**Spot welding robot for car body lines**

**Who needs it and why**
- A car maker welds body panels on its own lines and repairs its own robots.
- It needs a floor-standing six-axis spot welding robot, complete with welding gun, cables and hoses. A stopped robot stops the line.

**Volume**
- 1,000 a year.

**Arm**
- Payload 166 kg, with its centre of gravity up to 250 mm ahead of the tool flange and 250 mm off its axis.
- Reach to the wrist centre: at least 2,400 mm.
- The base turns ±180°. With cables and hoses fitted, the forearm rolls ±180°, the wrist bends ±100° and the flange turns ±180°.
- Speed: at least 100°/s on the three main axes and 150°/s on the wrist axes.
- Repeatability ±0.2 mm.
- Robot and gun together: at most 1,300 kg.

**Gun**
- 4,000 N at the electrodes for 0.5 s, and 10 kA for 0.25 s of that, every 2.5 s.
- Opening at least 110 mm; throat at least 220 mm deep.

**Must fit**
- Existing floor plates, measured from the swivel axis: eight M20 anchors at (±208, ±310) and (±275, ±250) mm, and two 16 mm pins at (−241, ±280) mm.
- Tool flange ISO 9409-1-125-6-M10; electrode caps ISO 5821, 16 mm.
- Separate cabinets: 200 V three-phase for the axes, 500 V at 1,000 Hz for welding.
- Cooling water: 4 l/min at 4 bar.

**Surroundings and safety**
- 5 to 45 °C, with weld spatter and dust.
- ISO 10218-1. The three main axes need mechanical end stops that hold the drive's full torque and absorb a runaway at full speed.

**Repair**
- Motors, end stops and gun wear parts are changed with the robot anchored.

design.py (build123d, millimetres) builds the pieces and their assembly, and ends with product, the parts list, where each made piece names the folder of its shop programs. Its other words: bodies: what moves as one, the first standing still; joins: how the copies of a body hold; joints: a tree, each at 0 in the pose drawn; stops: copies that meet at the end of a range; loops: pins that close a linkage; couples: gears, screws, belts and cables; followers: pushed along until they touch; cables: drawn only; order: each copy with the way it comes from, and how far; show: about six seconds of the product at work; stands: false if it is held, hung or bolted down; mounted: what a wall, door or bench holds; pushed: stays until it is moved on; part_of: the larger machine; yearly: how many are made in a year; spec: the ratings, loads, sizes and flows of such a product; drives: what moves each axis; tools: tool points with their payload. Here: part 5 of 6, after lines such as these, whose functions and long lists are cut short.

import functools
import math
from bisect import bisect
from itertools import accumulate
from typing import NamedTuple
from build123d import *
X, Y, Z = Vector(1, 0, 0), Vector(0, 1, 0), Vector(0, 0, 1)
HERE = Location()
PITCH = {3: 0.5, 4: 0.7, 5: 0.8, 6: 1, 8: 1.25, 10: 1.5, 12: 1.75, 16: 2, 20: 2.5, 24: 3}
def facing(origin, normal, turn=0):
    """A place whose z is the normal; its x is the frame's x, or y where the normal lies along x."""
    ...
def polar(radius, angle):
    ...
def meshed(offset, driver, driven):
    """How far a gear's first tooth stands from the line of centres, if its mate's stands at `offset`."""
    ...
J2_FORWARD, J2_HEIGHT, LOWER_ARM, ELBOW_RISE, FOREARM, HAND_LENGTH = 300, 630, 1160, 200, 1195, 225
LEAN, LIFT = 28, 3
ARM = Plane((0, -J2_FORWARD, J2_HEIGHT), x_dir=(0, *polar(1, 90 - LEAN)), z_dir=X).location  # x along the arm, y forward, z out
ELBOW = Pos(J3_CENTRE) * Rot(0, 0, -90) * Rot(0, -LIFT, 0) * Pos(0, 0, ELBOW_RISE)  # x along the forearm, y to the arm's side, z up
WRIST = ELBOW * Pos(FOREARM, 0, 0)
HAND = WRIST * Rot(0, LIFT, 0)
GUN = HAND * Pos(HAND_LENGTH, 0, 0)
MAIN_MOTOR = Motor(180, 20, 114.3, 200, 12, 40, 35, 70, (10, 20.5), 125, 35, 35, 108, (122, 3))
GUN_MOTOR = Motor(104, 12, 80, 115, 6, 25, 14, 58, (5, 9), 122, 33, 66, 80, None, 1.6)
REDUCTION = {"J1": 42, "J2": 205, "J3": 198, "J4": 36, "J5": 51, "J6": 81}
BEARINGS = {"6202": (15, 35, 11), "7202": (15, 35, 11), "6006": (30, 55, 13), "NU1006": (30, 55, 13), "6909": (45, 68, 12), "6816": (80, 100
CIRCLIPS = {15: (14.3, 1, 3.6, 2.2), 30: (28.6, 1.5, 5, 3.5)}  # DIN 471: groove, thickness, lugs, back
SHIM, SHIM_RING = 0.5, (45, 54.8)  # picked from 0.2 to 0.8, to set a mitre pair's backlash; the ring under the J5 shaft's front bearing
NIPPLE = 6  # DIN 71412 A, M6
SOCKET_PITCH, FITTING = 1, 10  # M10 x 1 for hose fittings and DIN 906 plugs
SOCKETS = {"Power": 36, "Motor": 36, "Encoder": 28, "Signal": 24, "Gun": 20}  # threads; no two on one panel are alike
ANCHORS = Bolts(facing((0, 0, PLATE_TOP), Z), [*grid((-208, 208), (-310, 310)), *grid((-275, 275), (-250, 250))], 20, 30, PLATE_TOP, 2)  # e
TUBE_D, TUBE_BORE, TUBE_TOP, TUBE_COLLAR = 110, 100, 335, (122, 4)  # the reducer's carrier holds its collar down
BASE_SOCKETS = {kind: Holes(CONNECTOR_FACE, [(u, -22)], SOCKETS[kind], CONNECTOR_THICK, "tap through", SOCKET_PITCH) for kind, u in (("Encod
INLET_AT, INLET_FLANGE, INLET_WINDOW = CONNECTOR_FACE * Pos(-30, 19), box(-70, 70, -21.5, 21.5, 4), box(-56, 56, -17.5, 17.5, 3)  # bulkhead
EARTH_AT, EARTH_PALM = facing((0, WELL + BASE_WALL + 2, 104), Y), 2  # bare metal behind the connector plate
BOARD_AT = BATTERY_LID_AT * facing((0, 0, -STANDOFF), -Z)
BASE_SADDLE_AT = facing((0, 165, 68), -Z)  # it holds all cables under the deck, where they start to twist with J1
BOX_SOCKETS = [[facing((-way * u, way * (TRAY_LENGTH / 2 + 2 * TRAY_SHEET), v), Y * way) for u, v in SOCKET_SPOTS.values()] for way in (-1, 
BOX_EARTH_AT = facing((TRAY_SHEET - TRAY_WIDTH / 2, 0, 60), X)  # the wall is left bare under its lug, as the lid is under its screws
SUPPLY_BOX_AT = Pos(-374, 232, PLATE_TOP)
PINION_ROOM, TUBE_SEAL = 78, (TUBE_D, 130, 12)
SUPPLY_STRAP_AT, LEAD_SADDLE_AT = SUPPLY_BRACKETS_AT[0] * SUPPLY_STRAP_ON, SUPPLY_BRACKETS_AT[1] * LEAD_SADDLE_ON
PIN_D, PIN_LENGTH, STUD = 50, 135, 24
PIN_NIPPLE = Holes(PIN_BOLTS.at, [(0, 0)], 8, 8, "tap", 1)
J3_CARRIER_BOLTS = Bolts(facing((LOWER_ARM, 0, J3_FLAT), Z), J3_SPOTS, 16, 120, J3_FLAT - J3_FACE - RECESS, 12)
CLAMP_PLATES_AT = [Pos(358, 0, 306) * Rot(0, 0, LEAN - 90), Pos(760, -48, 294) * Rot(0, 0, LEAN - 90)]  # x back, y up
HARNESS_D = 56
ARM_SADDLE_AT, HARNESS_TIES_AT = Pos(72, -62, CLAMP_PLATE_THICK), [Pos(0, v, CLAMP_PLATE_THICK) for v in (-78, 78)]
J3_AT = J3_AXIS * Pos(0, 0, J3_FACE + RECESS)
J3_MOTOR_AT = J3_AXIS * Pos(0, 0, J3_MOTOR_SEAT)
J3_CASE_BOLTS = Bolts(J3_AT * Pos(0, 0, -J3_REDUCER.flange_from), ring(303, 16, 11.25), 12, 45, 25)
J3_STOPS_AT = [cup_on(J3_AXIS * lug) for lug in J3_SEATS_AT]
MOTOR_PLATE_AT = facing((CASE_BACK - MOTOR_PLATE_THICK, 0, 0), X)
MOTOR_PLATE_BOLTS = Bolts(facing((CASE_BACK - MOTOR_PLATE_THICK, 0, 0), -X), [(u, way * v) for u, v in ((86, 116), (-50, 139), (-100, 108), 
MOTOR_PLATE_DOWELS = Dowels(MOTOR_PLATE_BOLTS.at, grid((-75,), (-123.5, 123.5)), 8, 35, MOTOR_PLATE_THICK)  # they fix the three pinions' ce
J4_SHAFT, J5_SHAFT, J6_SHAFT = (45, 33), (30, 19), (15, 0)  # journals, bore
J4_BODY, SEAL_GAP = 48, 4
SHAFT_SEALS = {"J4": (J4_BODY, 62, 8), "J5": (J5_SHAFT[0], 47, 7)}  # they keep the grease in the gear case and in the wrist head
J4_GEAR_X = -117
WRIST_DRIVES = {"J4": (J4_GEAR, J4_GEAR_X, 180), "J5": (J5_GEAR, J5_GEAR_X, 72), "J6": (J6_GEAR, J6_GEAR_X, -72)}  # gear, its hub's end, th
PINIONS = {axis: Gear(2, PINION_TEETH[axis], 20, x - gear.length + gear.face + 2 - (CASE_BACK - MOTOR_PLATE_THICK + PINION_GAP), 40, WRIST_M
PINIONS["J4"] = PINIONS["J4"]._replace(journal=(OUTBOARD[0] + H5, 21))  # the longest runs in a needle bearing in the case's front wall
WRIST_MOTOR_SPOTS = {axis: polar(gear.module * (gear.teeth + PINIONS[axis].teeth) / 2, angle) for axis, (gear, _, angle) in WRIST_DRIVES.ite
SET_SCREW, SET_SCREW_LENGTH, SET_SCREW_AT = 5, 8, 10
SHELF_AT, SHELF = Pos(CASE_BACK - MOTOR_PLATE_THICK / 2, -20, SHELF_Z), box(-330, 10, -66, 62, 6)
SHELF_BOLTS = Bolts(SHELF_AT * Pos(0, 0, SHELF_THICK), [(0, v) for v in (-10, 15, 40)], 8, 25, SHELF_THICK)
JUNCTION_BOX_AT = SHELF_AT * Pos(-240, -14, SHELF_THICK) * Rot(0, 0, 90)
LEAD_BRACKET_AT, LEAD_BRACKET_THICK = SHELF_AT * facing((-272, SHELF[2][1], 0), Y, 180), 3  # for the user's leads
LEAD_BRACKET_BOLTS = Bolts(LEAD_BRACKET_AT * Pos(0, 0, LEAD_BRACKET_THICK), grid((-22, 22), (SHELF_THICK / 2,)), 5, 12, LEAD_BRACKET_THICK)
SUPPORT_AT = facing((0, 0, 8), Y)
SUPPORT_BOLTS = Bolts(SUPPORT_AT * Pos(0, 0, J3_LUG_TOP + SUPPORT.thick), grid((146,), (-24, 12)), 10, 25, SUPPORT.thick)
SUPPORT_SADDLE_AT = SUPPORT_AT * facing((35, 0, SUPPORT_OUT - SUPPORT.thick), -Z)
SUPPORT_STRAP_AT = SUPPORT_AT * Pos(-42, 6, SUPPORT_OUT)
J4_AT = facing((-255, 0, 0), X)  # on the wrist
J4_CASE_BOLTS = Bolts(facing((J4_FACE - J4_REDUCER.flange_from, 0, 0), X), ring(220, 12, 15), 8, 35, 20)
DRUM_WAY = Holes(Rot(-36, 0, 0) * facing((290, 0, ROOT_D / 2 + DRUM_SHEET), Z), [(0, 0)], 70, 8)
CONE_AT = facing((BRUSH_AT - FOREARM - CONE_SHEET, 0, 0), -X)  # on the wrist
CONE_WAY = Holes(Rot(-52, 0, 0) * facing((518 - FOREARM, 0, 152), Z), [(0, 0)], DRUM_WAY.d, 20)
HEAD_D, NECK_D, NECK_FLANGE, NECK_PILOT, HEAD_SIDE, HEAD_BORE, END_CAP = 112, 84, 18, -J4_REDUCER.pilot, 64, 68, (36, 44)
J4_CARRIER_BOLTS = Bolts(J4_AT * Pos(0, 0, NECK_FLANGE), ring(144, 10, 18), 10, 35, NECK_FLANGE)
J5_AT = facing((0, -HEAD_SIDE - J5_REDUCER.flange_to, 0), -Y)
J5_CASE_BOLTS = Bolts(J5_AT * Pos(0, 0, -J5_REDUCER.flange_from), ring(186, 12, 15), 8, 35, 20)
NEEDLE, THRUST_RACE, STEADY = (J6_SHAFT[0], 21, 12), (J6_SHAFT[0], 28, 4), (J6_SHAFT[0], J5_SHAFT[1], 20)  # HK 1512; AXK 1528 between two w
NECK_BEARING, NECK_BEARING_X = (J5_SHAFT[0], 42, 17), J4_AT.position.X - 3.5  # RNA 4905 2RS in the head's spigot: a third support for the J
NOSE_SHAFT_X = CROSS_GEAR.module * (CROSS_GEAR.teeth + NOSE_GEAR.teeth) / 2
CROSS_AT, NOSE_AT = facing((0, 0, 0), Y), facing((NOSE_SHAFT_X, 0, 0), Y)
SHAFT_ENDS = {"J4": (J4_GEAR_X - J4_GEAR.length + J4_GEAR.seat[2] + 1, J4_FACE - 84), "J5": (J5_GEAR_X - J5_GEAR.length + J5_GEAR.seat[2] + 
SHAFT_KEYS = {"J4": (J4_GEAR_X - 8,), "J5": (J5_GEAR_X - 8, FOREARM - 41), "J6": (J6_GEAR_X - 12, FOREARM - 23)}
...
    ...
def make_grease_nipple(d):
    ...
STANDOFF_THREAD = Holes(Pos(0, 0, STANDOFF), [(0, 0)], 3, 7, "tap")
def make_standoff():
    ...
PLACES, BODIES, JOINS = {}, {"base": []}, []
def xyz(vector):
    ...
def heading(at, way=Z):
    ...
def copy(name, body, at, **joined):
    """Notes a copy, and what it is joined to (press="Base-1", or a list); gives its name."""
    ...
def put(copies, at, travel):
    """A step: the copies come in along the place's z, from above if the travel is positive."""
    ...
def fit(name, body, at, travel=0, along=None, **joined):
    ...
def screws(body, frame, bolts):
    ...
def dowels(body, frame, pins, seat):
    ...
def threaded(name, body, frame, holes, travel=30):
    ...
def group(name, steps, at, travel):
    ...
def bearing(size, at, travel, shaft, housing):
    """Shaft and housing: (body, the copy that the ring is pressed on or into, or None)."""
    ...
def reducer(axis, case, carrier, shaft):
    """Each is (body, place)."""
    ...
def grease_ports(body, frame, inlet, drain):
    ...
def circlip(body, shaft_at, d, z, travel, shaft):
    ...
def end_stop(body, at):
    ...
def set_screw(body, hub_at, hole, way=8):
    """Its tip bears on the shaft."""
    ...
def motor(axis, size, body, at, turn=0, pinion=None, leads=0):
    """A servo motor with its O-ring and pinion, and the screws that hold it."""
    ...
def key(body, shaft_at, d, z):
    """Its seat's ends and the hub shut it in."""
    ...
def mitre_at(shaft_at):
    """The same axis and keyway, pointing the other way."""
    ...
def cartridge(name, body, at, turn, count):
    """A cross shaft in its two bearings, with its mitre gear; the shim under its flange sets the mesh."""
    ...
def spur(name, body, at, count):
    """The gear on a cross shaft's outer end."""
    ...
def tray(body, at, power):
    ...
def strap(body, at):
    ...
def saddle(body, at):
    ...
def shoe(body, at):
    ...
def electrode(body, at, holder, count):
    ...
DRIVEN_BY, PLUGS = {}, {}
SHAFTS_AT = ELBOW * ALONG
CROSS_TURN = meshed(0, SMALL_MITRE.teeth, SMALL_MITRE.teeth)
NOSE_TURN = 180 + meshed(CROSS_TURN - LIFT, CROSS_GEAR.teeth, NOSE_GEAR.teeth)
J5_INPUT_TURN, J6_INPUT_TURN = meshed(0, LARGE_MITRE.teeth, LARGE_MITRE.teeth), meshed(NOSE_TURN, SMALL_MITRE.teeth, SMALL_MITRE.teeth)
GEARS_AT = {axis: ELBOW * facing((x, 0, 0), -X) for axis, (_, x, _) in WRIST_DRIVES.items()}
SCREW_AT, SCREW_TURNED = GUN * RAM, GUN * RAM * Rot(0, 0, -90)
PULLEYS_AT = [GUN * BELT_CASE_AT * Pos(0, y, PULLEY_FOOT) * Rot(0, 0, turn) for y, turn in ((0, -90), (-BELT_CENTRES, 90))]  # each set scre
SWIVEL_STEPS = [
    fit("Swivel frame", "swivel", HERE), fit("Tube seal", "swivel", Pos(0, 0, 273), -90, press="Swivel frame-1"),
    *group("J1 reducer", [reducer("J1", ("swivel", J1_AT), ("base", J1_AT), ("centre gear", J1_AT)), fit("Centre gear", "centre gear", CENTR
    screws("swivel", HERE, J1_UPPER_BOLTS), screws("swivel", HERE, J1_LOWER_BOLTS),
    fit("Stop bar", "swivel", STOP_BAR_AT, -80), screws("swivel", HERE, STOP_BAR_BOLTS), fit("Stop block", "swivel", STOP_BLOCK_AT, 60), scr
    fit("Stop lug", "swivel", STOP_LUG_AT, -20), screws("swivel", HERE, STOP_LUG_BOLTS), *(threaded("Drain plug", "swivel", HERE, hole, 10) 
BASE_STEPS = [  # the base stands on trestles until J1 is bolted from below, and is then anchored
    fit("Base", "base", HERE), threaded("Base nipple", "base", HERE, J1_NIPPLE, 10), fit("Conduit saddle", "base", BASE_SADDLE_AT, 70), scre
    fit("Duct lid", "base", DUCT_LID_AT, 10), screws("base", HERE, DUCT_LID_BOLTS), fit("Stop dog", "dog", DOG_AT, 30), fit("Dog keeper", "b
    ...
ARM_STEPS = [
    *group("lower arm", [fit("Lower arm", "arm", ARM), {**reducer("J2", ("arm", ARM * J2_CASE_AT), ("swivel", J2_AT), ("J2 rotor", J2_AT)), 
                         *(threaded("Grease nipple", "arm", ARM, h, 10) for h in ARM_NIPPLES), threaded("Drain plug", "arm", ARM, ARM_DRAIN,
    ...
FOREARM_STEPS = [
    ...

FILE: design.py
    fit("Drum grommet", "elbow", SHAFTS_AT, 12, ELBOW * DRUM_WAY.at, press="Cable drum-1"), fit("Cone grommet", "wrist", WRIST * CONE_AT, 30, WRIST * CONE_WAY.at, press="Front cone-1"),
    *group("J4 shaft", [fit("J4 shaft", "J4 shaft", SHAFTS_AT), fit("Drive key", "J4 shaft", SHAFTS_AT * DRIVE_KEY_AT, 10, press="J4 shaft-1")], SHAFTS_AT, 1060),
    bearing("6909", SHAFTS_AT * Pos(0, 0, J4_GEAR_X), -120, ("J4 shaft", "J4 shaft-1"), ("elbow", "Elbow housing-1")), key("J4 shaft", SHAFTS_AT, J4_SHAFT[0], SHAFT_KEYS["J4"][0]), fit("J4 gear", "J4 shaft", GEARS_AT["J4"], 110, press="J4 shaft-1"),
    {**reducer("J4", ("elbow", WRIST * J4_AT), ("wrist", WRIST * J4_AT), ("J4 shaft", WRIST * J4_AT)), "from": heading(SHAFTS_AT), "travel": 110}, screws("elbow", ELBOW, J4_CASE_BOLTS), *grease_ports("elbow", WRIST * J4_AT, *CASE_PORTS["J4"]),
    *group("wrist head", [fit("Wrist head", "wrist", WRIST), fit("Neck bearing", "wrist", WRIST * ALONG * Pos(0, 0, NECK_BEARING_X), -20, press="Wrist head-1")], SHAFTS_AT, 30), screws("wrist", WRIST, J4_CARRIER_BOLTS._replace(spots=J4_CARRIER_BOLTS.spots[1:-1])),
    fit("Dress bar", "wrist", WRIST * DRESS_BAR_AT, 90), screws("wrist", WRIST, DRESS_BAR_BOLTS), screws("wrist", WRIST, BRUSH_BAR_BOLTS), *grease_ports("wrist", WRIST, HEAD_NIPPLE, HEAD_DRAIN),
    fit("J5 shaft seal", "wrist", WRIST * facing((FRONT_BEARING_X - SEAL_GAP, 0, 0), -X), -140, press="Wrist head-1"), fit("Shim ring", "wrist", WRIST * ALONG * Pos(0, 0, FRONT_BEARING_X - SHIM), 130),
    *group("J5 shaft", [fit("J5 shaft", "J5 shaft", SHAFTS_AT), *(fit("Steady bush", "J5 shaft", SHAFTS_AT * Pos(0, 0, x), travel, glue="J5 shaft-1") for x, travel in zip(STEADY_X, (-480, 480))),
                        fit("Needle bearing", "J5 shaft", SHAFTS_AT * Pos(0, 0, SHAFT_ENDS["J5"][1] - NEEDLE[2]), 15, press="J5 shaft-1"), circlip("J5 shaft", SHAFTS_AT, J5_SHAFT[0], CLIPS_AT["J5"][0], 32, "J5 shaft-1"),
                        bearing("6006", SHAFTS_AT * Pos(0, 0, FOREARM + FRONT_BEARING_X), 30, ("J5 shaft", "J5 shaft-1"), ("wrist", "Wrist head-1")), key("J5 shaft", SHAFTS_AT, J5_SHAFT[0], SHAFT_KEYS["J5"][1]),
                        fit("Large mitre gear", "J5 shaft", mitre_at(WRIST * ALONG), -30, press="J5 shaft-1")], SHAFTS_AT, 1480),
    bearing("NU1006", GEARS_AT["J5"] * Pos(0, 0, -BEARINGS["NU1006"][2]), 90, ("J5 shaft", "J5 shaft-1"), ("J4 shaft", "J4 gear-1")), key("J5 shaft", SHAFTS_AT, J5_SHAFT[0], SHAFT_KEYS["J5"][0]), fit("J5 gear", "J5 shaft", GEARS_AT["J5"], 80, press="J5 shaft-1"),
    *group("J6 shaft", [fit("J6 shaft", "J6 shaft", SHAFTS_AT), fit("Thrust race", "J6 shaft", SHAFTS_AT * Pos(0, 0, SHAFT_ENDS["J5"][1]), 30), key("J6 shaft", SHAFTS_AT, J6_SHAFT[0], SHAFT_KEYS["J6"][1]),
                        fit("Small mitre gear", "J6 shaft", mitre_at(WRIST * ALONG), -25, press="J6 shaft-1"), circlip("J6 shaft", SHAFTS_AT, J6_SHAFT[0], CLIPS_AT["J6"][0], 6, "J6 shaft-1")], SHAFTS_AT, 1520),
    bearing("6202", GEARS_AT["J6"] * Pos(0, 0, -BEARINGS["6202"][2]), 50, ("J6 shaft", "J6 shaft-1"), ("J5 shaft", "J5 gear-1")), key("J6 shaft", SHAFTS_AT, J6_SHAFT[0], SHAFT_KEYS["J6"][0]), fit("J6 gear", "J6 shaft", GEARS_AT["J6"], 40, press="J6 shaft-1"),
    fit("End cap", "wrist", WRIST * ALONG, 80, press="Wrist head-1"),
    fit("Motor plate", "elbow", ELBOW * MOTOR_PLATE_AT, -30), dowels("elbow", ELBOW, MOTOR_PLATE_DOWELS, "Elbow housing-1"), screws("elbow", ELBOW, MOTOR_PLATE_BOLTS),
    *(step for axis, (gear, _, angle) in WRIST_DRIVES.items()
      for step in motor(axis, "Wrist", "elbow", ELBOW * MOTOR_PLATE_AT * Pos(*WRIST_MOTOR_SPOTS[axis]), angle + 180 + meshed(-angle, gear.teeth, PINIONS[axis].teeth), PINIONS[axis], 90)),
    threaded("Grease nipple", "elbow", ELBOW, ELBOW_NIPPLES[0], 10), *(threaded("Drain plug", "elbow", ELBOW, h, 10) for h in ELBOW_DRAINS)]

WRIST_STEPS = [
    *group("J5 reducer", [reducer("J5", ("wrist", WRIST * J5_AT), ("hand", HAND * J5_AT), ("J5 input", WRIST * J5_AT * Rot(0, 0, J5_INPUT_TURN))),
                          fit("Large mitre gear", "J5 input", WRIST * facing((0, 0, 0), -Y, J5_INPUT_TURN), -25, press="J5 reducer input-1"),
                          threaded("Drain plug", "hand", HAND * J5_AT, ANVIL_WAYS["J5"], 10)], WRIST * J5_AT, 100), screws("wrist", WRIST, J5_CASE_BOLTS),
    *grease_ports("wrist", WRIST * J5_AT, *CASE_PORTS["J5"]), *cartridge("cross shaft", "wrist", WRIST * CROSS_AT, CROSS_TURN, 1),
    fit("Yoke", "hand", HAND, 240, HAND * CROSS_AT), fit("Yoke plate", "hand", HAND * J5_AT, 20), screws("hand", HAND, J5_CARRIER_BOLTS), screws("hand", HAND, YOKE_LUG_BOLTS),
    put([copy("Yoke dowel", "hand", HAND * J5_AT * Pos(*spot, YOKE_PLATE_THICK - YOKE_DOWEL[1]), press="Yoke-1") for spot in YOKE_DOWEL_SPOTS], HAND * J5_AT, 40),
    bearing("6816", HAND * CROSS_AT * Pos(0, 0, HEAD_SIDE - BEARINGS["6816"][2]), 50, ("wrist", "Wrist head-1"), ("hand", "Yoke-1")),
    *cartridge("nose shaft", "hand", HAND * NOSE_AT, NOSE_TURN, 2),
    *spur("Cross gear", "cross shaft", WRIST * CROSS_AT * Rot(0, 0, CROSS_TURN), 1), *spur("Nose gear", "nose shaft", HAND * NOSE_AT * Rot(0, 0, NOSE_TURN), 2),
    *group("J6 reducer", [reducer("J6", ("hand", HAND * J6_AT), ("gun", HAND * J6_AT), ("J6 input", HAND * J6_AT * Rot(0, 0, J6_INPUT_TURN))),
                          fit("Small mitre gear", "J6 input", HAND * facing((NOSE_SHAFT_X, 0, 0), X, J6_INPUT_TURN), -20, press="J6 reducer input-1"),
                          threaded("Drain plug", "gun", HAND * J6_AT, ANVIL_WAYS["J6"], 10)], HAND * J6_AT, 60), screws("hand", HAND, J6_CASE_BOLTS),
    *grease_ports("hand", HAND * J6_AT, *CASE_PORTS["J6"]), *group("tool flange", [fit("Tool flange", "gun", HAND * J6_AT), dowels("gun", HAND, J6_CARRIER_DOWELS, "Tool flange-1")], HAND * J6_AT, 15), screws("gun", HAND, J6_CARRIER_BOLTS),
    fit("Dowel", "gun", HAND * J6_AT * Pos(*TOOL_DOWEL_SPOT[0], TOOL_FLANGE_THICK - 12), 20, press="Tool flange-1"),
    fit("Gear cover", "hand", HAND * COVER_AT, 10), screws("hand", HAND, COVER_BOLTS), *grease_ports("hand", HAND, YOKE_NIPPLES[0], YOKE_DRAIN), *grease_ports("hand", HAND, NOSE_NIPPLE, NOSE_DRAIN)]

DRESS_STEPS = [
    fit("Hose hood", "wrist", WRIST * HOOD_AT, 90), screws("wrist", WRIST, HOOD_BOLTS),
    fit("Weld plug", "wrist", WRIST * PLUG_AT, 30, WRIST * DRESS_BAR_AT), *(step for at in SADDLES_AT for step in (fit("Plug saddle", "wrist", WRIST * at, 60), screws("wrist", WRIST * at, SADDLE_BOLTS))),
    fit("Conduit saddle", "wrist", WRIST * CONDUIT_SADDLE_AT, 60), screws("wrist", WRIST * CONDUIT_SADDLE_AT, CONDUIT_BOLTS),
    fit("Wrist guard", "hand", HAND * GUARD_AT, 10), fit("Guide post", "hand", HAND * GUIDE_AT, 10), screws("hand", HAND, POST_BOLTS), fit("Guide crossbar", "hand", HAND * CROSSBAR_AT, 10), screws("hand", HAND, CROSSBAR_BOLTS),
    *group("roller", [fit("Guide roller", "roller", HAND * ROLLER_AT), fit("Roller pin", "hand", HAND * ROLLER_AT, ROLLER_LENGTH + 2)], HAND * ROLLER_AT, 20), screws("hand", HAND, ROLLER_BOLTS),
    fit("Box shelf", "elbow", ELBOW * SHELF_AT, 20), screws("elbow", ELBOW, SHELF_BOLTS), *tray("elbow", ELBOW * JUNCTION_BOX_AT, "Motor"),
    fit("Lead bracket", "elbow", ELBOW * LEAD_BRACKET_AT, 10), screws("elbow", ELBOW, LEAD_BRACKET_BOLTS),
    *group("elbow support", [fit("Elbow support", "elbow", ELBOW * SUPPORT_AT), *saddle("elbow", ELBOW * SUPPORT_SADDLE_AT)], ELBOW * SUPPORT_AT, 40), screws("elbow", ELBOW, SUPPORT_BOLTS), *strap("elbow", ELBOW * SUPPORT_STRAP_AT)]

UPPER_ARM_STEPS = [
    *group("upper arm", [*FOREARM_STEPS, *WRIST_STEPS, {**reducer("J3", ("elbow", ELBOW * J3_AT), ("arm", ARM * J3_CARRIER_AT), ("J3 rotor", ELBOW * J3_AT)), "from": [1, 0, 0], "travel": 130},
                         screws("elbow", ELBOW, J3_CASE_BOLTS), *motor("J3", "Main", "elbow", ELBOW * J3_MOTOR_AT, leads=90), *(step for at in J3_STOPS_AT for step in end_stop("elbow", ELBOW * at))], ARM, -30),
    screws("arm", ARM, J3_CARRIER_BOLTS), *DRESS_STEPS]

ACTUATOR_STEPS = [
    fit("Actuator housing", "gun", SCREW_AT), screws("gun", GUN, HOUSING_PORTS),
    *group("guide sleeve", [fit("Guide sleeve", "gun", GUN * SLEEVE_AT), *(fit("Sleeve bush", "gun", GUN * SLEEVE_AT * Pos(0, 0, z), travel, press="Guide sleeve-1") for z, travel in ((BUSH_FROM, -42), (-10, 35))),
                            fit("Ram scraper", "gun", GUN * SLEEVE_AT * Pos(0, 0, BUSH_FROM - SCRAPER[2]), -12, press="Guide sleeve-1")], SCREW_AT, -25),
    screws("gun", GUN, SLEEVE_BOLTS),
    *group("ram", [fit("Ram", "ram", SCREW_AT), fit("Guide key", "ram", SCREW_AT * RAM_KEY_AT, 10, press="Ram-1"), put([copy("Ball nut", "ram", SCREW_AT), copy("Ball screw", "gun screw", SCREW_TURNED)], SCREW_AT, 200), screws("ram", GUN, NUT_BOLTS)], SCREW_AT, 530),
    *group("belt case", [fit("Belt case", "gun", GUN * BELT_CASE_AT), *(bearing("7202", GUN * BELT_CASE_AT * Pos(0, 0, z), travel, ("gun screw", "Ball screw-1"), ("gun", "Belt case-1")) for z, travel in ((0, -20), (BELT_FLOOR - THRUST[2], 50)))], SCREW_AT, 65),
    screws("gun", GUN, BELT_CASE_BOLTS), screws("gun", GUN, BELT_FLOOR_BOLTS), fit("Lock nut", "gun screw", GUN * BELT_CASE_AT * Pos(0, 0, BELT_FLOOR), 40), key("gun screw", SCREW_TURNED, GUN_MOTOR.shaft, SCREW_KEY),
    *motor("gun", "Gun", "gun", GUN * GUN_MOTOR_AT, -90),
    *group("belt drive", [*(fit("Pulley", body, at, 30) for body, at in zip(("gun screw", "gun rotor"), PULLEYS_AT)),
                          {"put": [copy("Timing belt", "gun", PULLEYS_AT[1] * Pos(BELT_CENTRES / 2, 0, PULLEY_HUB[1] + PULLEY_FLANGE[1] + PULLEY_FACE / 2))], "in_place": "wound"}], SCREW_AT, 40),
    *(step for body, at, hole in zip(("gun screw", "gun rotor"), PULLEYS_AT, PULLEY_WAYS) for step in (set_screw(body, at, PULLEY_SET_SCREW, 50), threaded("Drain plug", "gun", GUN, hole, 10))),
    fit("Belt lid", "gun", GUN * BELT_LID_AT, 10), screws("gun", GUN, BELT_LID_BOLTS),
    fit("Ram insulator", "ram", GUN * HOLDER_AT, 25), fit("Moving holder", "ram", GUN * HOLDER_AT, 35), fit("Screw insulator", "ram", GUN * HOLDER_SCREW_WAY.at, 14),
    fit("Holder washer", "ram", GUN * HOLDER_SCREW_WAY.at * Pos(0, 0, CUP_WALL), 5), screws("ram", GUN, HOLDER_BOLT),
    *electrode("ram", GUN * UPPER_SHANK_AT, "Moving holder-1", 1),
    threaded(f"Set screw M{HOLDER_PLUG.d}x{SET_SCREW_LENGTH}", "ram", GUN, HOLDER_PLUG, 10), *shoe("ram", GUN * SHOES_AT[1]),
    *(fit("Hose elbow", "ram", GUN * port.at * Rot(0, 0, turn), 10) for port, turn in zip(HOLDER_PORTS, (90, 90)))]

C_ARM_STEPS = [
    fit("C-arm", "gun", GUN), fit("Way cover", "gun", GUN * WAY_COVER_AT, 10, solder="C-arm-1"), *(threaded("Water plug", "gun", GUN, plug, 10) for plug in C_ARM_PLUGS),
    *(put([copy("Insulator", "gun", GUN * facing((x, way * C_ARM_HALF, z), Y * way)) for x, z in ARM_SPOTS], GUN * facing((0, 0, 0), Y * way), 20) for way in (1, -1)),
    fit("Holder O-ring", "gun", GUN * RING_SEAT.at * Pos(0, 0, RING_SEAT.height / 2), 80),
    fit("Fixed holder", "gun", SCREW_AT * Pos(0, 0, THROAT_Z), 80, GUN * ALONG, clamp="C-arm-1"), screws("gun", GUN, C_ARM_CLAMP), *electrode("gun", GUN * LOWER_SHANK_AT, "Fixed holder-1", 2),
    *(fit("Hose elbow", "gun", GUN * port.at * Rot(0, 0, turn), 10) for port, turn in zip(C_ARM_PORTS, (165, 70)))]

GUN_STEPS = [
    fit("Spool", "gun", GUN * SPOOL_AT, 15), screws("gun", GUN, SPOOL_BOLTS),
    *group("gun", [fit("Right side plate", "gun", GUN * SIDE_PLATES_AT[1]), fit("Back plate", "gun", GUN * BACK_PLATE_AT, -10), dowels("gun", GUN, SIDE_EDGE_DOWELS[1], "Right side plate-1"), screws("gun", GUN, SIDE_EDGE_BOLTS[1]),
                   put([copy(name, "gun", GUN) for name in ("Transformer", "Terminal box", "Bus lug", "Shunt lug")], GUN * GUN_SIDE, -130), screws("gun", GUN, TRANSFORMER_BOLTS[1]), screws("gun", GUN, TERMINAL_BOLTS),
                   *shoe("gun", GUN * SHOES_AT[0]), *(fit("Hose elbow", "gun", GUN * at * Rot(0, 0, turn), 10) for at, turn in zip(TRANSFORMER_PORTS.places, (90, -90))),
                   *group("actuator", ACTUATOR_STEPS, GUN * ALONG, 60), dowels("gun", GUN, HOUSING_DOWELS[1], "Actuator housing-1"), screws("gun", GUN, HOUSING_BOLTS[1]),
                   fit("Arm block", "gun", GUN * GUN_SIDE * Pos(0, 0, GUN_HALF - ARM_BLOCK_THICK), -120), dowels("gun", GUN, ARM_DOWELS[1], "Right side plate-1"),
                   *group("C-arm", C_ARM_STEPS, GUN * GUN_SIDE, -120), fit("Arm block", "gun", GUN * GUN_SIDE * Pos(0, 0, -GUN_HALF), -40),
                   fit("Bus bar", "gun", GUN * BUS_BAR_AT, -50), screws("gun", GUN, BUS_TOP_BOLTS), screws("gun", GUN, BUS_FOOT_BOLTS),
                   fit("Left side plate", "gun", GUN * SIDE_PLATES_AT[0], -20), *(dowels("gun", GUN, pins[0], seat) for pins, seat in ((SIDE_EDGE_DOWELS, "Left side plate-1"), (HOUSING_DOWELS, "Actuator housing-1"), (ARM_DOWELS, "Left side plate-1"))),
                   *(screws("gun", GUN, b[0]) for b in (SIDE_EDGE_BOLTS, TRANSFORMER_BOLTS, HOUSING_BOLTS)), screws("gun", GUN, C_ARM_BOLTS),
                   put([copy("Nut", "gun", GUN * facing((x, -SIDE_FACE, z), -Y)) for x, z in ARM_SPOTS], GUN * GUN_SIDE, 15)], GUN * ALONG, 20),
    dowels("gun", GUN, BACK_PLATE_DOWELS, "Back plate-1"), screws("gun", GUN, BACK_PLATE_BOLTS), fit("Conduit saddle", "gun", GUN * GUN_SADDLE_AT, 60), screws("gun", GUN, GUN_SADDLE_BOLTS)]


# ================================================================ cables and hoses
def way(body, frame, *points):
    return [(body, (frame * Pos(*point)).position) for point in points]


def tangents(stops):
    """At each stop the way leans toward the shorter of its two runs."""
    runs = [(b - a) / (b - a).length ** 2 for (_, a), (_, b) in zip(stops, stops[1:])]
    return [(before + after).normalized() for before, after in zip(runs[:1] + runs, runs + runs[-1:])]


def beside(stops, u, v):
    """The same way, moved aside without twist."""
    side, moved = Vector(1, 0.2, 0.1), []
    for (body, point), along in zip(stops, tangents(stops)):
        side = (side - along * side.dot(along)).normalized()
        moved.append((body, point + side * u + along.cross(side) * v))
    return moved


def into(body, plug, lead=30):
    return way(body, plug, (0, 0, lead), (0, 0, 0))


def out_of(body, plug, lead=30):
    return into(body, plug, lead)[::-1]


def cable(d, finish, *ways):
    stops = [stop for part in ways for stop in part]
    return {"d": d, "finish": finish, "through": [[body, [round(v, 1) for v in point], [round(v, 3) for v in along]] for (body, point), along in zip(stops, tangents(stops))]}


HOSE_D, SHUNT_D, SHOE_END, DIP_END = 10, LEAVES_THICK + 2 * SHUNT_SLEEVE, Pos(0, 0, SHOE_THICK + SHOE_BOSS), (0, 0, SHANK_LENGTH + CAP_TAPER[1] - 1)
RUBBER, SILVER, GREEN, WHITE, PINK, BLUE, PALE, EARTH = "black rubber", "#dcdce2 plastic", "#2f6f62 plastic", "#f0f0ec plastic", "#e6b4cc plastic", "#4a78b8 plastic", "#c4e4e0 plastic", "#9ab82a plastic"
ENCODERS_IN, GUN_ENCODER_IN, GUN_MOTOR_IN = (holes.places[0] * facing((0, 0, -SOCKET_THREAD), -Z) for holes in BASE_SOCKETS.values())
UPPER_POWER_IN, J1_POWER_IN, J2_POWER_IN, EARTH_IN = (INLET_AT * facing((u, 0, -SOCKET_THREAD), -Z) for u in (12, -18, -40, 42))
WELD_IN, SENSORS_IN = (SUPPLY_BOX_AT * at * Pos(0, 0, SOCKET_CONTACTS) for at in BOX_SOCKETS[0])
JUNCTION_IN, JUNCTION_OUT = ([ELBOW * JUNCTION_BOX_AT * at * Pos(0, 0, SOCKET_CONTACTS) for at in end] for end in BOX_SOCKETS)
WATER_IN, WATER_OUT, HOLDER_IN, HOLDER_OUT, C_ARM_IN, C_ARM_OUT, TRANSFORMER_IN, TRANSFORMER_OUT = (at * facing((FITTING_OUT[0], 0, FITTING_OUT[1]), X) for at in PLACES["Hose elbow"])
LOW_STRAP, HIGH_STRAP = (ARM * at * station * Pos(0, 0, 41) for at, station in zip(CLAMP_PLATES_AT, STRAPS_AT))
TO_RISER = way("base", HERE, (-266, 70, 108), (-254, 200, 98), (-205, 283, 95), (-150, 290, 95), (-70, 290, 70))
DECK_GRIP, LEAD_GRIP, LOW_GRIP, ELBOW_GRIP = (at * Pos(0, 0, HARNESS_D / 2 - 1) for at in PLACES["Harness saddle"])
THICK_SLEEVE = (way("swivel", SUPPLY_STRAP_AT, (0, 45, 41), (0, -45, 41)) + way("swivel", HERE, (300, -40, 402), (338, -150, 412)) + way("arm", HERE, (358, -268, 520), (352, -262, 715)) + way("arm", LOW_STRAP, (0, -45, 0), (0, 45, 0))
                + way("arm", HERE, (378, -85, 1070), (398, 60, 1105), (365, 180, 1152)) + way("arm", HIGH_STRAP, (0, -45, 0), (0, 45, 0)) + way("arm", HERE, (355, 380, 1510))
                + way("elbow", ELBOW, (-135, 345, -190)) + way("elbow", ELBOW * SUPPORT_STRAP_AT, (0, 45, 41), (0, -50, 41)))
# Between its grips the harness has 1210 for J2, which needs 1110 at full reach, and 580 for J3, which needs 540.
THIN_SLEEVE = (way("swivel", DECK_GRIP, (0, 20, 0), (0, -20, 0)) + way("swivel", HERE, (143, 325, 476), (182, 378, 457), (238, 383, 406), (302, 190, 388), (305, 75, 445))
               + way("arm", HERE, (322, -70, 492), (330, -165, 600), (332, -120, 755)) + way("arm", LOW_GRIP, (0, -20, 0), (0, 20, 0)) + way("arm", HERE, (335, -25, 1000), (322, 65, 1105))
               + way("arm", ARM * CLAMP_PLATES_AT[1] * Pos(0, 0, HARNESS_D / 2 - 1), *(at.position for at in HARNESS_TIES_AT)) + way("arm", HERE, (338, 182, 1475), (305, 292, 1610))
               + way("elbow", ELBOW, (22, 268, -95)) + way("elbow", ELBOW_GRIP, (0, -20, 0), (0, 20, 0)))
DECK_LOOP = way("swivel", HERE, (22, 34, 400), (75, 66, 446), (120, 115, 455))
OVER_ELBOW = way("elbow", ELBOW, (-5, 325, 100), (65, 255, 108), (135, 180, 122), (200, 128, 138), (258, 108, 147), (290, 91, 125))
# In the drum the supply lies in a U that rolls round the forearm: one leg winds up as the other unwinds, by half the angle of J4.
LOOP_RADIUS, LOOP_LEGS = 114, (295, 485)
IN_DRUM = [stop for body, x, angles in (("elbow", LOOP_LEGS[0], (85, 120, 155, 190)), ("elbow", LOOP_LEGS[0] + 28, (224,)), ("elbow", sum(LOOP_LEGS) / 2, (238,)), ("wrist", LOOP_LEGS[1] - 28, (224,)), ("wrist", LOOP_LEGS[1], (190, 150, 110, 72)))
           for stop in way(body, ELBOW, *((x, *polar(LOOP_RADIUS, angle)) for angle in angles))] + way("wrist", ELBOW, (510, 88, 78), (519, 120, 95))

ALONG_BAR = way("wrist", ELBOW, (545, 150, 100), (620, 156, 58), (740, 156, 52), (872, 160, 46))
CONDUIT = (way("wrist", WRIST * CONDUIT_SADDLE_AT, (0, 22, 29.5), (0, -12, 29.5)) + way("wrist", WRIST, (-160, 164, 8)) + way("hand", WRIST, (-50, 174, -8), (50, 198, -98), (185, 232, -174))
           + way("gun", WRIST, (325, 256, -210), (425, 246, -200), (450, 190, -162), (412, 120, -138)) + way("gun", GUN * GUN_SADDLE_AT, (0, -14, 29.5), (0, 14, 29.5)))  # it hangs in a loop that J6 winds round the wrist
UP_THE_GUN = way("gun", GUN, (156, 8, -104), (152, -4, -50), (152, -4, 40))
HOSE_LOOP = way("gun", GUN, (180, 78, 130), (271, 96, 132), (372, 96, 98), (416, 96, 22), (400, 96, -52), (332, 94, -110), (255, 86, -166))
LEAD_LOOP = way("gun", GUN, (172, 14, -138), (208, 22, -146), (238, 74, -110), (310, 80, -62), (351, 80, 5), (330, 80, 70), (267, 80, 104), (205, 80, 92), (178, 80, 30), (190, 92, -45), (202, 88, -104), (206, 44, -122),
                (204, -40, -122), (208, -88, -66), (320, -100, 110), (440, -190, 192), (505, -268, 205))
IN_LEAD_GRIP = way("swivel", LEAD_GRIP, (0, -15, 0), (0, 15, 0))
TO_SHOULDER = way("swivel", HERE, (-62, 5, 400)) + IN_LEAD_GRIP
BEHIND_ELBOW = way("elbow", ELBOW, (-730, -120, 200), (-640, -235, 120))


def riser(u, v):
    """Through the saddle under the base's deck, then up the cable tube at (u, v)."""
    return way("base", HERE, (1.2 * u, 250, 42 + v / 2)) + way("base", BASE_SADDLE_AT, (0.6 * u, 0, 29.5 - v / 2)) + way("base", HERE, (u, v + 46, 37 + v / 2), (u, v + 5, 72), (u, v, 130), (u, v, 240)) + way("swivel", HERE, (u, v, TUBE_TOP + 5))


def supply(u, v):
    """From the top of the cable tube to where it leaves the drum."""
    return beside(way("swivel", HERE, (45, 3, 392)) + THICK_SLEEVE + OVER_ELBOW + IN_DRUM, u, v)


def to_gun(u, v):
    return supply(u, v) + beside(ALONG_BAR, u / 2, v / 2) + beside(CONDUIT, u, v)


# Rails. The cabinet's stop circuit (two channels, PL d) cuts the amplifiers and the brake supply.
#   200 V three-phase from seven amplifiers: 80 A peak to J1, J2 and J3, 35 A to J4, J5 and J6, 20 A to the gun, each by its own cores of the power cables;
#   24 V, 1 A a brake, by two more cores of each power lead; 5 V, 0.2 A an encoder, with its serial pair, by the encoder cables; the battery board backs all seven at 3.4 V;
#   cooling water, 4 l/min at 4 bar, through the transformer, the fixed electrode and the moving one in series.
# The six axes' power comes in at the modular inlet; their encoders, the gun's encoder and the gun's motor each at a socket of another size.
# The cabinet and the weld controller hold the breakers, the fuses and the earth leakage relay. Each power lead has its earth core; the base and each box have a green and yellow wire on a screw of their own.
CABLES = [
    cable(78, SILVER, THICK_SLEEVE), cable(HARNESS_D, SILVER, THIN_SLEEVE), cable(52, "#6a6a70 plastic", DECK_LOOP, THIN_SLEEVE[:1]), cable(CONDUIT_D, "#2c2b30 plastic", CONDUIT),
    cable(CONDUIT_D, RUBBER, way("base", BASE_SADDLE_AT, (0, -20, 29.5), (0, 20, 29.5))), cable(HARNESS_D, RUBBER, IN_LEAD_GRIP), cable(CONDUIT_D, SILVER, way("elbow", ELBOW, (76, 243, 110), (94, 224, 114))),  # wraps: under two saddles, and over the elbow
    *(cable(d, GREEN, out_of("base", source), riser(*spot), beside(DECK_LOOP + THIN_SLEEVE + way("elbow", ELBOW, (32, 205, 130), (10, 100, 172), (-100, 20, 212)), u, 0), into("elbow", socket, 50))
      for d, source, spot, u, socket in ((24, UPPER_POWER_IN, (0, 32), 11, JUNCTION_IN[0]), (16, ENCODERS_IN, (24, 26), -12, JUNCTION_IN[1]))),
    *(cable(d, RUBBER, out_of("base", source), riser(*spot), beside(TO_SHOULDER + way("swivel", HERE, bend), spot[1] - 10, 0), into("swivel", PLUGS[axis][k], 45))
      for axis, power, bend, spots in (("J1", J1_POWER_IN, (-235, 35, 422), ((-24, 28), (-38, 16))), ("J2", J2_POWER_IN, (-258, -40, 490), ((-36, 2), (-22, 10))))
      for k, (d, source, spot) in enumerate(zip((14, 8), (power, ENCODERS_IN), spots))),
    *(cable(d, RUBBER, out_of("elbow", JUNCTION_OUT[k]), beside(BEHIND_ELBOW + way("elbow", ELBOW, bend), 14 * n - 21, 12 * k), into("elbow", PLUGS[axis][k], lead))
      for n, (axis, bend, lead) in enumerate((("J3", (-400, -275, -150), 60), ("J4", (-500, -280, 30), 40), ("J5", (-500, -250, 95), 110), ("J6", (-520, -260, -50), 110))) for k, d in enumerate((12, 8))),
    *(cable(5, RUBBER, way("base", BOARD_AT, (*spot, 8), (spot[0] - 6, spot[1], 30), (-60, spot[1], 44)), way("base", HERE, (110, 392 - 8 * k, 96), (40, 392 - 8 * k, 84)), into("base", socket, 22))
      for k, (spot, socket) in enumerate(zip(BOARD_PLUGS, (GUN_ENCODER_IN, ENCODERS_IN)))),
    cable(26, RUBBER, out_of("base", WELD_IN, 14), way("base", HERE, (-376, -10, 117), (-328, -28, 116), (-282, 0, 114)), beside(TO_RISER, 0, 5), riser(0, -30), supply(0, 0), way("wrist", ELBOW, (545, 160, 88), (565, 165, 30)), into("wrist", WRIST * PLUG_AT * facing((0, 0, -30), -Z), 25)),
    cable(28, RUBBER, way("wrist", WRIST * PLUG_AT, (0, 0, 215)), CONDUIT[1:], UP_THE_GUN, way("gun", GUN, (128, 0, 185), (167, 0, 292), (256, 0, 321), (345, 0, 286), (368, 0, 219))),
    cable(8, GREEN, out_of("base", SENSORS_IN, 16), way("base", HERE, (-318, 4, 100), (-284, 26, 92)), beside(TO_RISER, 0, -13), riser(0, 0), to_gun(0, -19), beside(UP_THE_GUN, 0, -22), way("gun", GUN, (175, 0, 130), (235, 0, 145))),
    *(cable(10, finish, out_of("base", source), riser(34, 8 - 14 * k), to_gun(16 - 32 * k, -12), beside(LEAD_LOOP, 11 * k, 0), way("gun", GUN, *bends), into("gun", PLUGS["gun"][k], 25))
      for k, (finish, source, bends) in enumerate(((RUBBER, GUN_MOTOR_IN, [(527, -292, 160)]), (WHITE, GUN_ENCODER_IN, [(527, -315, 150), (527, -305, 55)])))),
    cable(HOSE_D, PALE, out_of("base", WATER_IN, 8), way("base", HERE, (118, 404, 62), (84, 352, 44), (-20, 310, 34)), riser(-26, -22), to_gun(18, 10), way("gun", GUN, (186, 20, -106)), into("gun", TRANSFORMER_IN, 20)),
    cable(HOSE_D, PALE, out_of("gun", TRANSFORMER_OUT, 20), way("gun", GUN, (184, 34, 108)), beside(HOSE_LOOP, -HOSE_D / 2, 0), way("gun", GUN, (205, 66, -215), (182, 48, -272), (225, 42, -328)), into("gun", C_ARM_IN)),
    cable(HOSE_D, BLUE, out_of("gun", C_ARM_OUT), way("gun", GUN, (246, -70, -290), (270, -98, -216), (400, -88, -130), (490, -92, -112), (527, -132, -112), (527, -145, -170)), way("ram", GUN, (527, -104, -215)), into("ram", HOLDER_IN, 20)),
    cable(HOSE_D, PINK, out_of("base", WATER_OUT, 8), way("base", HERE, (120, 404, 108), (96, 340, 76)), riser(26, -24), to_gun(-18, 10), way("gun", GUN, (132, 20, -100), (128, 24, -40), (130, 24, 50), (146, 32, 108)), beside(HOSE_LOOP, HOSE_D / 2, 0), way("gun", GUN, (180, 84, -190), (150, 50, -222), (190, -40, -215), (290, -96, -170))),
    cable(HOSE_D, BLUE, way("gun", GUN, (290, -96, -170), (400, -80, -105), (490, -88, -96), (527, -140, -98), (527, -166, -155)), way("ram", GUN, (527, -152, -240), (527, -125, -305)), into("ram", HOLDER_OUT, 15)),  # a straight union joins it to the pink hose
    cable(DIP_D, WHITE, way("ram", GUN * HOLDER_AT, (0, 0, HOLDER_FEED + 3)), way("ram", GUN * UPPER_SHANK_AT, DIP_END)),
    cable(DIP_D, WHITE, way("gun", GUN * DIP_SEAT.places[0], (0, 0, -8)), way("gun", SCREW_AT * Pos(0, 0, THROAT_Z), (-ELBOW_TUBE_RUN, 0, 1), (-ELBOW_TUBE_BEND - 20, 0, 0)),
          way("gun", SCREW_AT * Pos(-ELBOW_TUBE_BEND, 0, THROAT_Z + ELBOW_TUBE_BEND), *((u, 0, v) for u, v in (polar(ELBOW_TUBE_BEND, a) for a in (-90, -60, -30, 0)))), way("gun", GUN * LOWER_SHANK_AT, (0, 0, 20), DIP_END)),
    cable(5.5, EARTH, out_of("base", EARTH_IN), way("base", HERE, (30, 340, 108), (62, 270, 108)), into("base", EARTH_AT * EARTH_BARREL, 20)),
    *(cable(5.5, EARTH, way(body, at * BOX_SOCKETS[1][0], (-11, 0, -SOCKET_THREAD), (-20, 0, -50)), into(body, at * BOX_EARTH_AT * EARTH_BARREL, 25)) for body, at in (("base", SUPPLY_BOX_AT), ("elbow", ELBOW * JUNCTION_BOX_AT))),
    *(cable(d, RUBBER, *(way(body, at * socket, (0, 0, -SOCKET_THREAD)) for socket in ends))  # through the two boxes, from the terminals of one socket to those of the other
      for body, at, sizes in (("base", SUPPLY_BOX_AT, (20, 8)), ("elbow", ELBOW * JUNCTION_BOX_AT, (20, 14))) for d, *ends in zip(sizes, *BOX_SOCKETS)),
    cable(SHUNT_D, "#8a4a2a rubber", out_of("gun", GUN * SHOES_AT[0] * SHOE_END, 6), way("gun", GUN, *((x, SHUNT_Y, z) for x, z in ((306, -216), (300, -285), (350, -328)))), way("ram", GUN, (418, SHUNT_Y, -315)),
          into("ram", GUN * SHOES_AT[1] * SHOE_END, 6))]  # the flat shunt, by its thickness; in a silicone sleeve, it hangs clear of the C-arm
TIES = [Plane(point, x_dir=other - point, z_dir=along).location * Rot(90, 0, 0) for (_, point), (_, other), along in zip(HOSE_LOOP, beside(HOSE_LOOP, HOSE_D / 2, 0), tangents(HOSE_LOOP))]
TIE_STEPS = [{"put": [copy("Cable tie", "gun", at) for at in TIES[1:]], "in_place": "tied"},
             {"put": [copy("Sleeve tie", "arm", ARM * CLAMP_PLATES_AT[1] * at, tie="Upper clamp plate-1") for at in HARNESS_TIES_AT], "in_place": "tied"}]

# ================================================================ the product
IVORY, BLACK, GREY, MINT, BRIGHT = "#e4dfcb paint", "#1c1c1e paint", "#77767a paint", "#b9d3c6 paint", "bright steel"
IRON, CAST_ALUMINIUM, GEAR_STEEL, C45, S235, SHEET, ALUMINIUM, ACETAL = "ductile iron", "aluminium A356", "case-hardening steel 16MnCr5", "steel C45", "mild steel S235", "steel DC01", "aluminium 6061-T6", "acetal (POM)"
MADE = [
    (IRON, IVORY, ["Base", "Swivel frame", "Lower arm", "Wrist head"]), (CAST_ALUMINIUM, IVORY, ["Elbow housing", "Forearm", "Yoke"]), ("phosphor bronze", "bronze", ["C-arm", "Way cover"]),
    (GEAR_STEEL, BRIGHT, ["Centre gear", "J1 pinion", "J4 pinion", "J5 pinion", "J6 pinion", "J4 gear", "J5 gear", "J6 gear", "Cross gear", "Nose gear"]),
    (C45, BRIGHT, ["J4 shaft", "J5 shaft", "Cross shaft", "Cartridge", "Cable tube", "Roller pin", "Guide sleeve"]), ("hardened shaft steel", BRIGHT, ["J6 shaft"]), (C45, "chrome", ["Ram"]), (SHEET, BRIGHT, ["Cartridge shim"]),
    (C45, "blackened steel", ["Stop dog", "Stop lug", "Balancer pin", "Rod eye", "Top eye", "Tool flange"]),
    (S235, IVORY, ["Duct lid", "Dog keeper", "Box tray", "Box end", "Box rim", "Box lid", "Box shelf", "Yoke plate", "Hose hood", "Crush cup", "Socket plate"]), (SHEET, IVORY, ["Front cover", "Cable drum", "Entry hood", "Front cone"]), (S235, GREY, ["Battery lid"]), ("foam", RUBBER, ["Box gasket"]),
    (S235, BLACK, ["Stop bar", "Stop block", "Deck bracket", "Supply bracket", "Lead bracket", "Lower clamp plate", "Upper clamp plate", "Elbow support", "Dress bar"]), (SHEET, BLACK, ["Sleeve strap", "Conduit saddle", "Harness saddle", "Rating plate"]), (SHEET, "zinc steel", ["Plug saddle"]),
    (ALUMINIUM, IVORY, ["Motor plate", "Connector plate"]), (ALUMINIUM, BLACK, ["Gear cover", "Spool", "Back plate"]), (ALUMINIUM, MINT, ["Left side plate", "Right side plate"]), (ALUMINIUM, GREY, ["Arm block"]),
    (ALUMINIUM, "aluminium", ["Guide post", "Guide crossbar", "Belt case", "Belt lid"]), ("aluminium 6063-T6", "aluminium", ["Actuator housing"]),
    (ACETAL, "black plastic", ["Wrist guard", "Upper brush ring", "Lower brush ring"]), (ACETAL, "white plastic", ["Guide roller"]), ("phenolic laminate", "#6b4a2a plastic", ["Insulator", "Ram insulator", "Screw insulator"]),
    ("copper", "copper", ["Shank", "Fixed holder", "Bus bar", "Moving holder"]), ("FR4", "green plastic", ["Battery board"])]


def thread(holes):
    return [{"male": False, "d": h.d, "pitch": h.pitch, "from": xyz(at.position), "to": xyz((at * Pos(0, 0, -h.depth)).position)} for h in holes if h.kind.startswith("tap") for at in h.places]


def stud(d, z0, z1, pitch=0, male=True):
    return [{"male": male, "d": d, "pitch": pitch or PITCH[d], "from": [0, 0, z0], "to": [0, 0, z1]}]


def bought(name, grams, finish=BRIGHT, material="steel", threads=()):
    return {"bought": name, "material": material, "finish": finish, "grams": grams, **({"threads": threads} if threads else {})}


MOTOR_DATA = {"Main": ("AC servo motor 200 V 4.5 kW, 28.6 N m, 4000 rpm at most, with 24 V brake and absolute encoder", (13000, 6000, 4000, 1000)),
              "Wrist": ("AC servo motor 200 V 2 kW, 9.5 N m, for 3780 rpm, with 24 V brake and absolute encoder", (5000, 2200, 1400, 500)),
              "Gun": ("AC servo motor 200 V 1.2 kW, 3.8 N m, with 24 V brake and absolute encoder", (3200, 1400, 900, 500))}
REDUCER_GRAMS = {"J1": (30000, 47000, 3500), "J2": (22000, 33000, 2000), "J3": (12500, 30000, 1400), "J4": (6800, 11500, 650), "J5": (4500, 7500, 750), "J6": (2500, 3200, 240)}
BEARING_KINDS = {"7202": "sealed angular contact ball", "NU1006": "cylindrical roller"}
BEARING_GRAMS = {"6202": (15, 30), "7202": (15, 30), "6006": (40, 76), "NU1006": (40, 85), "6909": (45, 85), "6816": (50, 100)}
SOCKET_DATA = {"Power": ("2 poles and earth, 690 V 150 A", 190), "Motor": ("3 poles of 690 V 40 A, 9 of 16 A, 8 of 5 A and earth", 190), "Encoder": ("37 poles, 60 V 3 A", 110), "Signal": ("26 poles, 60 V 3 A", 90),
               "Gun": ("5 poles and earth, 690 V 20 A", 70)}  # continuous ratings; the motors draw 28, 12 and 7 A at their rated torque
TRANSFORMER_NAME, SPRING_NAME, SCREW_NAME = "welding transformer with rectifier, 500 V 1000 Hz, 90 kVA, water cooled, with thermostat", "nitrogen gas spring 30 kN, 36 kN compressed, rod 50, stroke 190", "ball screw and nut 20 x 10, 12 kN"
PIECES = {
    **{name: {"folder": name.lower().replace(" ", "_").replace("-", "_"), "material": material, "finish": finish} for material, finish, names in MADE for name in names},
    **{f"{size} motor {part}": bought(name, g, BRIGHT if part == "rotor" else BLACK) for size, (name, grams) in MOTOR_DATA.items() for part, g in zip(("stator", "rotor", "brake", "encoder"), grams)},
    **{f"{size} motor O-ring": {"bought": "ORING {}x{}".format(*drive.seal)} for size, drive in MOTORS.items() if drive.seal},
    **{f"{axis} reducer {part}": bought(f"cycloidal reducer {REDUCERS[axis].flange}, {REDUCTION[axis]} to 1, with main bearings and seal", g, IVORY if part == "case" else BRIGHT, threads=thread(holes)) for axis, grams in REDUCER_GRAMS.items()
       for part, g, holes in zip(("case", "carrier", "input"), grams, (CASE_HOLES[axis], CARRIER_HOLES[axis], J1_INPUT_HOLES * (axis == "J1")))},
    **{f"Bearing {size} {ring} ring": bought("{} bearing {}, {} x {} x {}".format(BEARING_KINDS.get(size, "sealed ball"), size, *BEARINGS[size]), BEARING_GRAMS[size][k]) for size in BEARINGS for k, ring in enumerate(("inner", "outer"))},
    **{name: {"bought": f"ISO4762 {name.split()[-1]}", "finish": "blackened steel"} for name in PLACES if name.startswith("Screw M")},
    **{name: {"bought": f"ISO4026 {name.split()[-1]}"} for name in PLACES if name.startswith("Set screw")},
    "Anchor bolt": {**bought("floor anchor bolt M20 with washer", 160, "blackened steel", threads=stud(ANCHORS.d, -ANCHORS.length, 0)), "hosted": True},
    **{name: {"bought": f"ISO2338 {name.split()[-1]}"} for name in PLACES if name.startswith("Dowel ")},
    "Nut": {"bought": "ISO4032 M10"}, "Earth nut": {"bought": "ISO4032 M8"}, "Washer": {"bought": "ISO7089 M6"}, "Holder washer": {"bought": "ISO7089 M8"}, "Dowel": {"bought": "ISO2338 {}x{}".format(*TOOL_DOWEL)}, "Yoke dowel": {"bought": "ISO2338 {}x{}".format(*YOKE_DOWEL)}, "Holder O-ring": {"bought": "ORING {}x{}".format(*SOCKET_RING)},
    "Large mitre gear": bought("ground mitre gear, module 2, 30 teeth, hardened, bored to order", 180), "Small mitre gear": bought("ground mitre gear, module 2, 20 teeth, hardened, bored to order", 65),
    "Key": bought("square-ended parallel key DIN6885 B 5 x 5 x 14, steel C45", 2.7), "Guide key": bought("parallel key DIN6885 A 12 x 8 x 20, steel C45", 13),
    "Neck bearing": bought("sealed needle bearing RNA 4905 2RS, 30 x 42 x 17", 60),
    "Needle bearing": bought("drawn cup needle bearing HK1512, 15 x 21 x 12", 11), "Pinion bearing": bought("drawn cup needle bearing HK4012, 40 x 47 x 12", 30), "Sleeve bush": bought("wrapped composite bush 50 x 55 x 30", 95, "bronze", "bronze"),
    **{f"Eye bearing {ring} ring": bought("sealed spherical plain bearing GEM 50 ES-2RS, 50 x 75 x 56, with grease holes", grams) for ring, grams in (("inner", 360), ("outer", 270))},
    **{f"Circlip {d}": {**bought(f"shaft circlip DIN 471 {d} x {thick}, groove {groove} x {thick + 0.1:g}", grams, "blackened steel", "spring steel"), "flexible": True} for (d, (groove, thick, *_)), grams in zip(CIRCLIPS.items(), (0.72, 3.3))},
    **{f"{axis} shaft seal": bought("rotary shaft seal {} x {} x {}, type A, fkm".format(*size), grams, RUBBER, "rubber FKM") for (axis, size), grams in zip(SHAFT_SEALS.items(), (20, 16))},
    "Drive key": bought("low parallel key DIN6885-3 A 14 x 6 x 50, steel C45", 31), "Shim ring": bought("shim ring 45 x 55 x 0.5, steel, DIN 988", 3),
    "Buffer": bought("push-in polyurethane buffer 44 x 5 for a 36 bore, 90 Shore A", 24, RUBBER, "rubber"), "Cable tie": bought("cable tie 4.8 x 200, nylon, 220 N", 1.45, "black plastic", "pa66"),
    "Sleeve tie": bought("heavy nylon cable tie, 7.6 wide and 300 long, drawn through two slots", 4.5, "black plastic", "pa66"),
    "Drum grommet": bought("open cable grommet for a 70 hole in sheet, nbr", 14, RUBBER, "rubber NBR"), "Cone grommet": bought("open cable grommet for a 70 hole in sheet, nbr, seated on a taper", 14, RUBBER, "rubber NBR"),
    "Thrust race": bought("needle thrust bearing AXK 1528 with two washers AS 1528, 15 x 28 x 4", 11), "Steady bush": bought("sintered bronze bush 15 x 19 x 20", 14, "bronze", "bronze"),
    "Ram scraper": bought("rod scraper 50 x 58 x 7, brass blade and nbr wiper in a steel case", 22, RUBBER, "rubber NBR"),
    "Tube seal": bought("rotary shaft seal 110 x 130 x 12, type A, nbr", 60, RUBBER, "rubber NBR"), "End cap": bought("sealing end cap 68 x 8, nbr", 25, RUBBER, "rubber NBR"), "Drum band": bought("rubber edge band 315 x 4 x 22", 110, RUBBER, "rubber NBR"),
    "Grommet": bought("push-in cable grommet for a 50 hole, nbr", 22, RUBBER, "rubber NBR"),
    "Gas spring barrel": bought(SPRING_NAME, 15000, GREY, threads=stud(STUD, BARREL_SEAT - BARREL_STUD, BARREL_SEAT)), "Gas spring rod": bought(SPRING_NAME, 5500, "chrome", threads=stud(STUD, ROD_SEAT, ROD_SEAT + ROD_STUD)),
    "Ball screw": bought(SCREW_NAME, 600, threads=stud(LOCK_NUT[0], HOUSING_TO + BELT_FLOOR, HOUSING_TO + PULLEY_FOOT, 1)), "Ball nut": bought(SCREW_NAME, 360),
    "Lock nut": bought("bearing lock nut KM 2, M15 x 1", 11, threads=stud(LOCK_NUT[0], 0, LOCK_NUT[2], 1, False)),
    "Pulley": bought("timing pulley HTD 5M, 30 teeth, 15 mm belt, bore 14, keyway", 95, "aluminium", "aluminium 6061", thread([PULLEY_SET_SCREW])),
    "Timing belt": {**bought("timing belt round-tooth 5 mm, 15 wide, endless, 450 long, 90 teeth", 23, RUBBER, "rubber"), "flexible": True},
    "Transformer": bought(TRANSFORMER_NAME, 24000, BLACK, threads=thread(TRANSFORMER_HOLES)), "Terminal box": bought(TRANSFORMER_NAME, 1500, GREY, "aluminium", thread(TERMINAL_BOLTS.tapped())),
    "Bus lug": bought(TRANSFORMER_NAME, 690, "copper", "copper", thread(BUS_LUG_HOLES)), "Shunt lug": bought(TRANSFORMER_NAME, 365, "copper", "copper", thread(SHUNT_LUG_HOLES)),
    "Shunt shoe": bought("bolted end of a laminated copper welding shunt, 160 leaves 32 x 0.1, 512 mm2, insulated, 350 long between its ends", 210, "copper", "copper"), "Earth lug": bought("bare ring terminal 16 mm2, M8", 5, "tinned copper", "copper"),
    "Electrode cap": bought("electrode cap ISO 5821, 16 x 23, CuCr1Zr", 28, "copper", "copper"), "Hose elbow": bought("push-in elbow M10 x 1, 10 mm tube, swivelling, 10 bar", 40, "brass", "brass", stud(FITTING, -FITTING_THREAD, 0, 1)),
    **{f"{kind} socket": bought(f"keyed circular panel socket M{SOCKETS[kind]} x 1, {contacts}", grams, "zinc steel", "zinc", stud(SOCKETS[kind], -SOCKET_THREAD, 0, SOCKET_PITCH)) for kind, (contacts, grams) in SOCKET_DATA.items()},
    **{f"Socket nut M{d}": bought(f"panel nut M{d} x 1, brass", round(0.45 * d), "brass", "brass", stud(d, 0, SOCKET_NUT, SOCKET_PITCH, False)) for d in (SOCKETS["Power"], SOCKETS["Signal"])},
    "Power inlet": bought("modular heavy-duty connector, bulkhead housing 24 B: 9 contacts 690 V 40 A, 9 of 16 A, 12 of 10 A and earth", 380, GREY, "aluminium"),
    "Weld plug": bought("welding current connector, 3 poles, 690 V 150 A, plug and socket", 900, "aluminium", "aluminium"),
    "Water coupling": bought("quick coupling nipple for water, M10 x 1, 10 bar", 20, "brass", "brass", stud(FITTING, 0.5 - FITTING_THREAD, 0, 1)),
    "Drain plug": bought("taper screw plug DIN906 M10x1, steel, hexagon socket 5", 3.9, "blackened steel", threads=stud(FITTING, -PLUG_THREAD, 0, 1)),
    "Water plug": bought("taper screw plug DIN906 M10x1, brass, hexagon socket 5", 4.2, "brass", "brass", stud(FITTING, -PLUG_THREAD, 0, 1)),

    "Grease nipple": bought("cone grease nipple M6", 3.1, "zinc steel", "zinc steel", stud(NIPPLE, -5.5, 0)), "Pin nipple": bought("cone grease nipple M8x1", 5, "zinc steel", "zinc steel", stud(PIN_NIPPLE.d, -5.5, 0, 1)),
    "Base nipple": bought("cone grease nipple M10x1", 8, "zinc steel", "zinc steel", stud(FITTING, -5.5, 0, 1)),
    "Standoff": bought("male-female hexagon standoff M3 x 20 + 3, 5.5 across flats, brass", 4, "brass", "brass", stud(3, -3, 0) + thread([STANDOFF_THREAD]))}


def hinge(name, on, moves, at, limits=None, way=Z):
    return {"name": name, "type": "hinge", "on": on, "moves": moves, "at": xyz(at.position), "axis": heading(at, way), **({"range": limits} if limits else {})}


def slide(name, on, moves, at, limits, way=Z):
    return {**hinge(name, on, moves, at, limits, way), "type": "slide"}


def spins(body, on, at, way=Z):
    return hinge(body, on, body, at, way=way)


def couple(follows, drive, ratio, *between, **more):
    return {"follows": follows, "drive": drive, "ratio": ratio, "between": list(between), **more}


def reduced(axis, shaft, sign, output):
    return couple(shaft, axis, sign * REDUCTION[axis], f"{axis} reducer input-1", f"{axis} reducer {output}-1", unit=True)


def drive(axis, rated, peak, speed, **more):
    return {"joint": axis, "by": DRIVEN_BY[axis], "rated": rated, "peak": peak, "speed": speed, "brake": True, **more}


def placed(name, piece):
    return [at * piece for at in PLACES[name]]


J3_DRAWN = LIFT - LEAN  # from square to the lower arm

if __name__ == "__main__":
    assembly = Compound(children=[
        *placed("Swivel frame", make_swivel_frame()),  # Swivel frame
        *placed("Tube seal", make_shaft_seal(*TUBE_SEAL)),  # Tube seal
        *placed("J1 reducer case", make_reducer_case("J1")),  # J1 reducer case
        *placed("J1 reducer carrier", make_reducer_carrier("J1")),  # J1 reducer carrier
        *placed("J1 reducer input", make_reducer_input("J1")),  # J1 reducer input
        *placed("Centre gear", make_centre_gear()),  # Centre gear
        *placed("Stop bar", make_stop_bar()),  # Stop bar
        *placed("Stop block", make_stop_block()),  # Stop block
        *placed("Stop lug", make_stop_lug()),  # Stop lug
        *placed("Grease nipple", make_grease_nipple(NIPPLE)),  # Grease nipple
        *placed("Drain plug", make_drain_plug()),  # Drain plug
        *placed("Base", make_base()),  # Base
        *placed("Anchor bolt", make_anchor_bolt()),  # Anchor bolt
        *placed("Stop dog", make_stop_dog()),  # Stop dog
        *placed("Dog keeper", make_dog_keeper()),  # Dog keeper
        *placed("Front cover", make_front_cover()),  # Front cover
        *placed("Cable tube", make_cable_tube()),  # Cable tube
        *placed("Main motor stator", make_motor_stator(MAIN_MOTOR)),  # Main motor stator
        *placed("Main motor brake", make_motor_brake(MAIN_MOTOR)),  # Main motor brake
        *placed("Main motor encoder", make_motor_encoder(MAIN_MOTOR)),  # Main motor encoder
        *placed("Main motor rotor", make_motor_rotor(MAIN_MOTOR)),  # Main motor rotor
        *placed("Main motor O-ring", make_o_ring(*MAIN_MOTOR.seal)),  # Main motor O-ring
        *placed("J1 pinion", make_j1_pinion()),  # J1 pinion
        *placed("Set screw M5x8", make_set_screw(5, 8)),  # Set screw M5x8
        *placed("Battery lid", make_battery_lid()),  # Battery lid
        *placed("Standoff", make_standoff()),  # Standoff
        *placed("Battery board", make_battery_board()),  # Battery board
        *placed("Duct lid", make_duct_lid()),  # Duct lid
        *placed("Earth lug", make_earth_lug()),  # Earth lug
        *placed("Connector plate", make_connector_plate()),  # Connector plate
        *placed("Hose elbow", make_hose_elbow()),  # Hose elbow
        *placed("Water coupling", make_water_coupling()),  # Water coupling
        *placed("Power socket", make_panel_socket(SOCKETS["Power"])),  # Power socket
        *placed("Signal socket", make_panel_socket(SOCKETS["Signal"])),  # Signal socket
        *placed("Motor socket", make_panel_socket(SOCKETS["Motor"])),  # Motor socket
        *placed("Encoder socket", make_panel_socket(SOCKETS["Encoder"])),  # Encoder socket
        *placed("Gun socket", make_panel_socket(SOCKETS["Gun"])),  # Gun socket
        *placed("Power inlet", make_power_inlet()),  # Power inlet
        *placed("Grommet", make_grommet()),  # Grommet
        *placed("Box lid", make_box_lid()),  # Box lid
        *placed("Socket nut M36", make_socket_nut(SOCKETS["Power"])),  # Socket nut M36
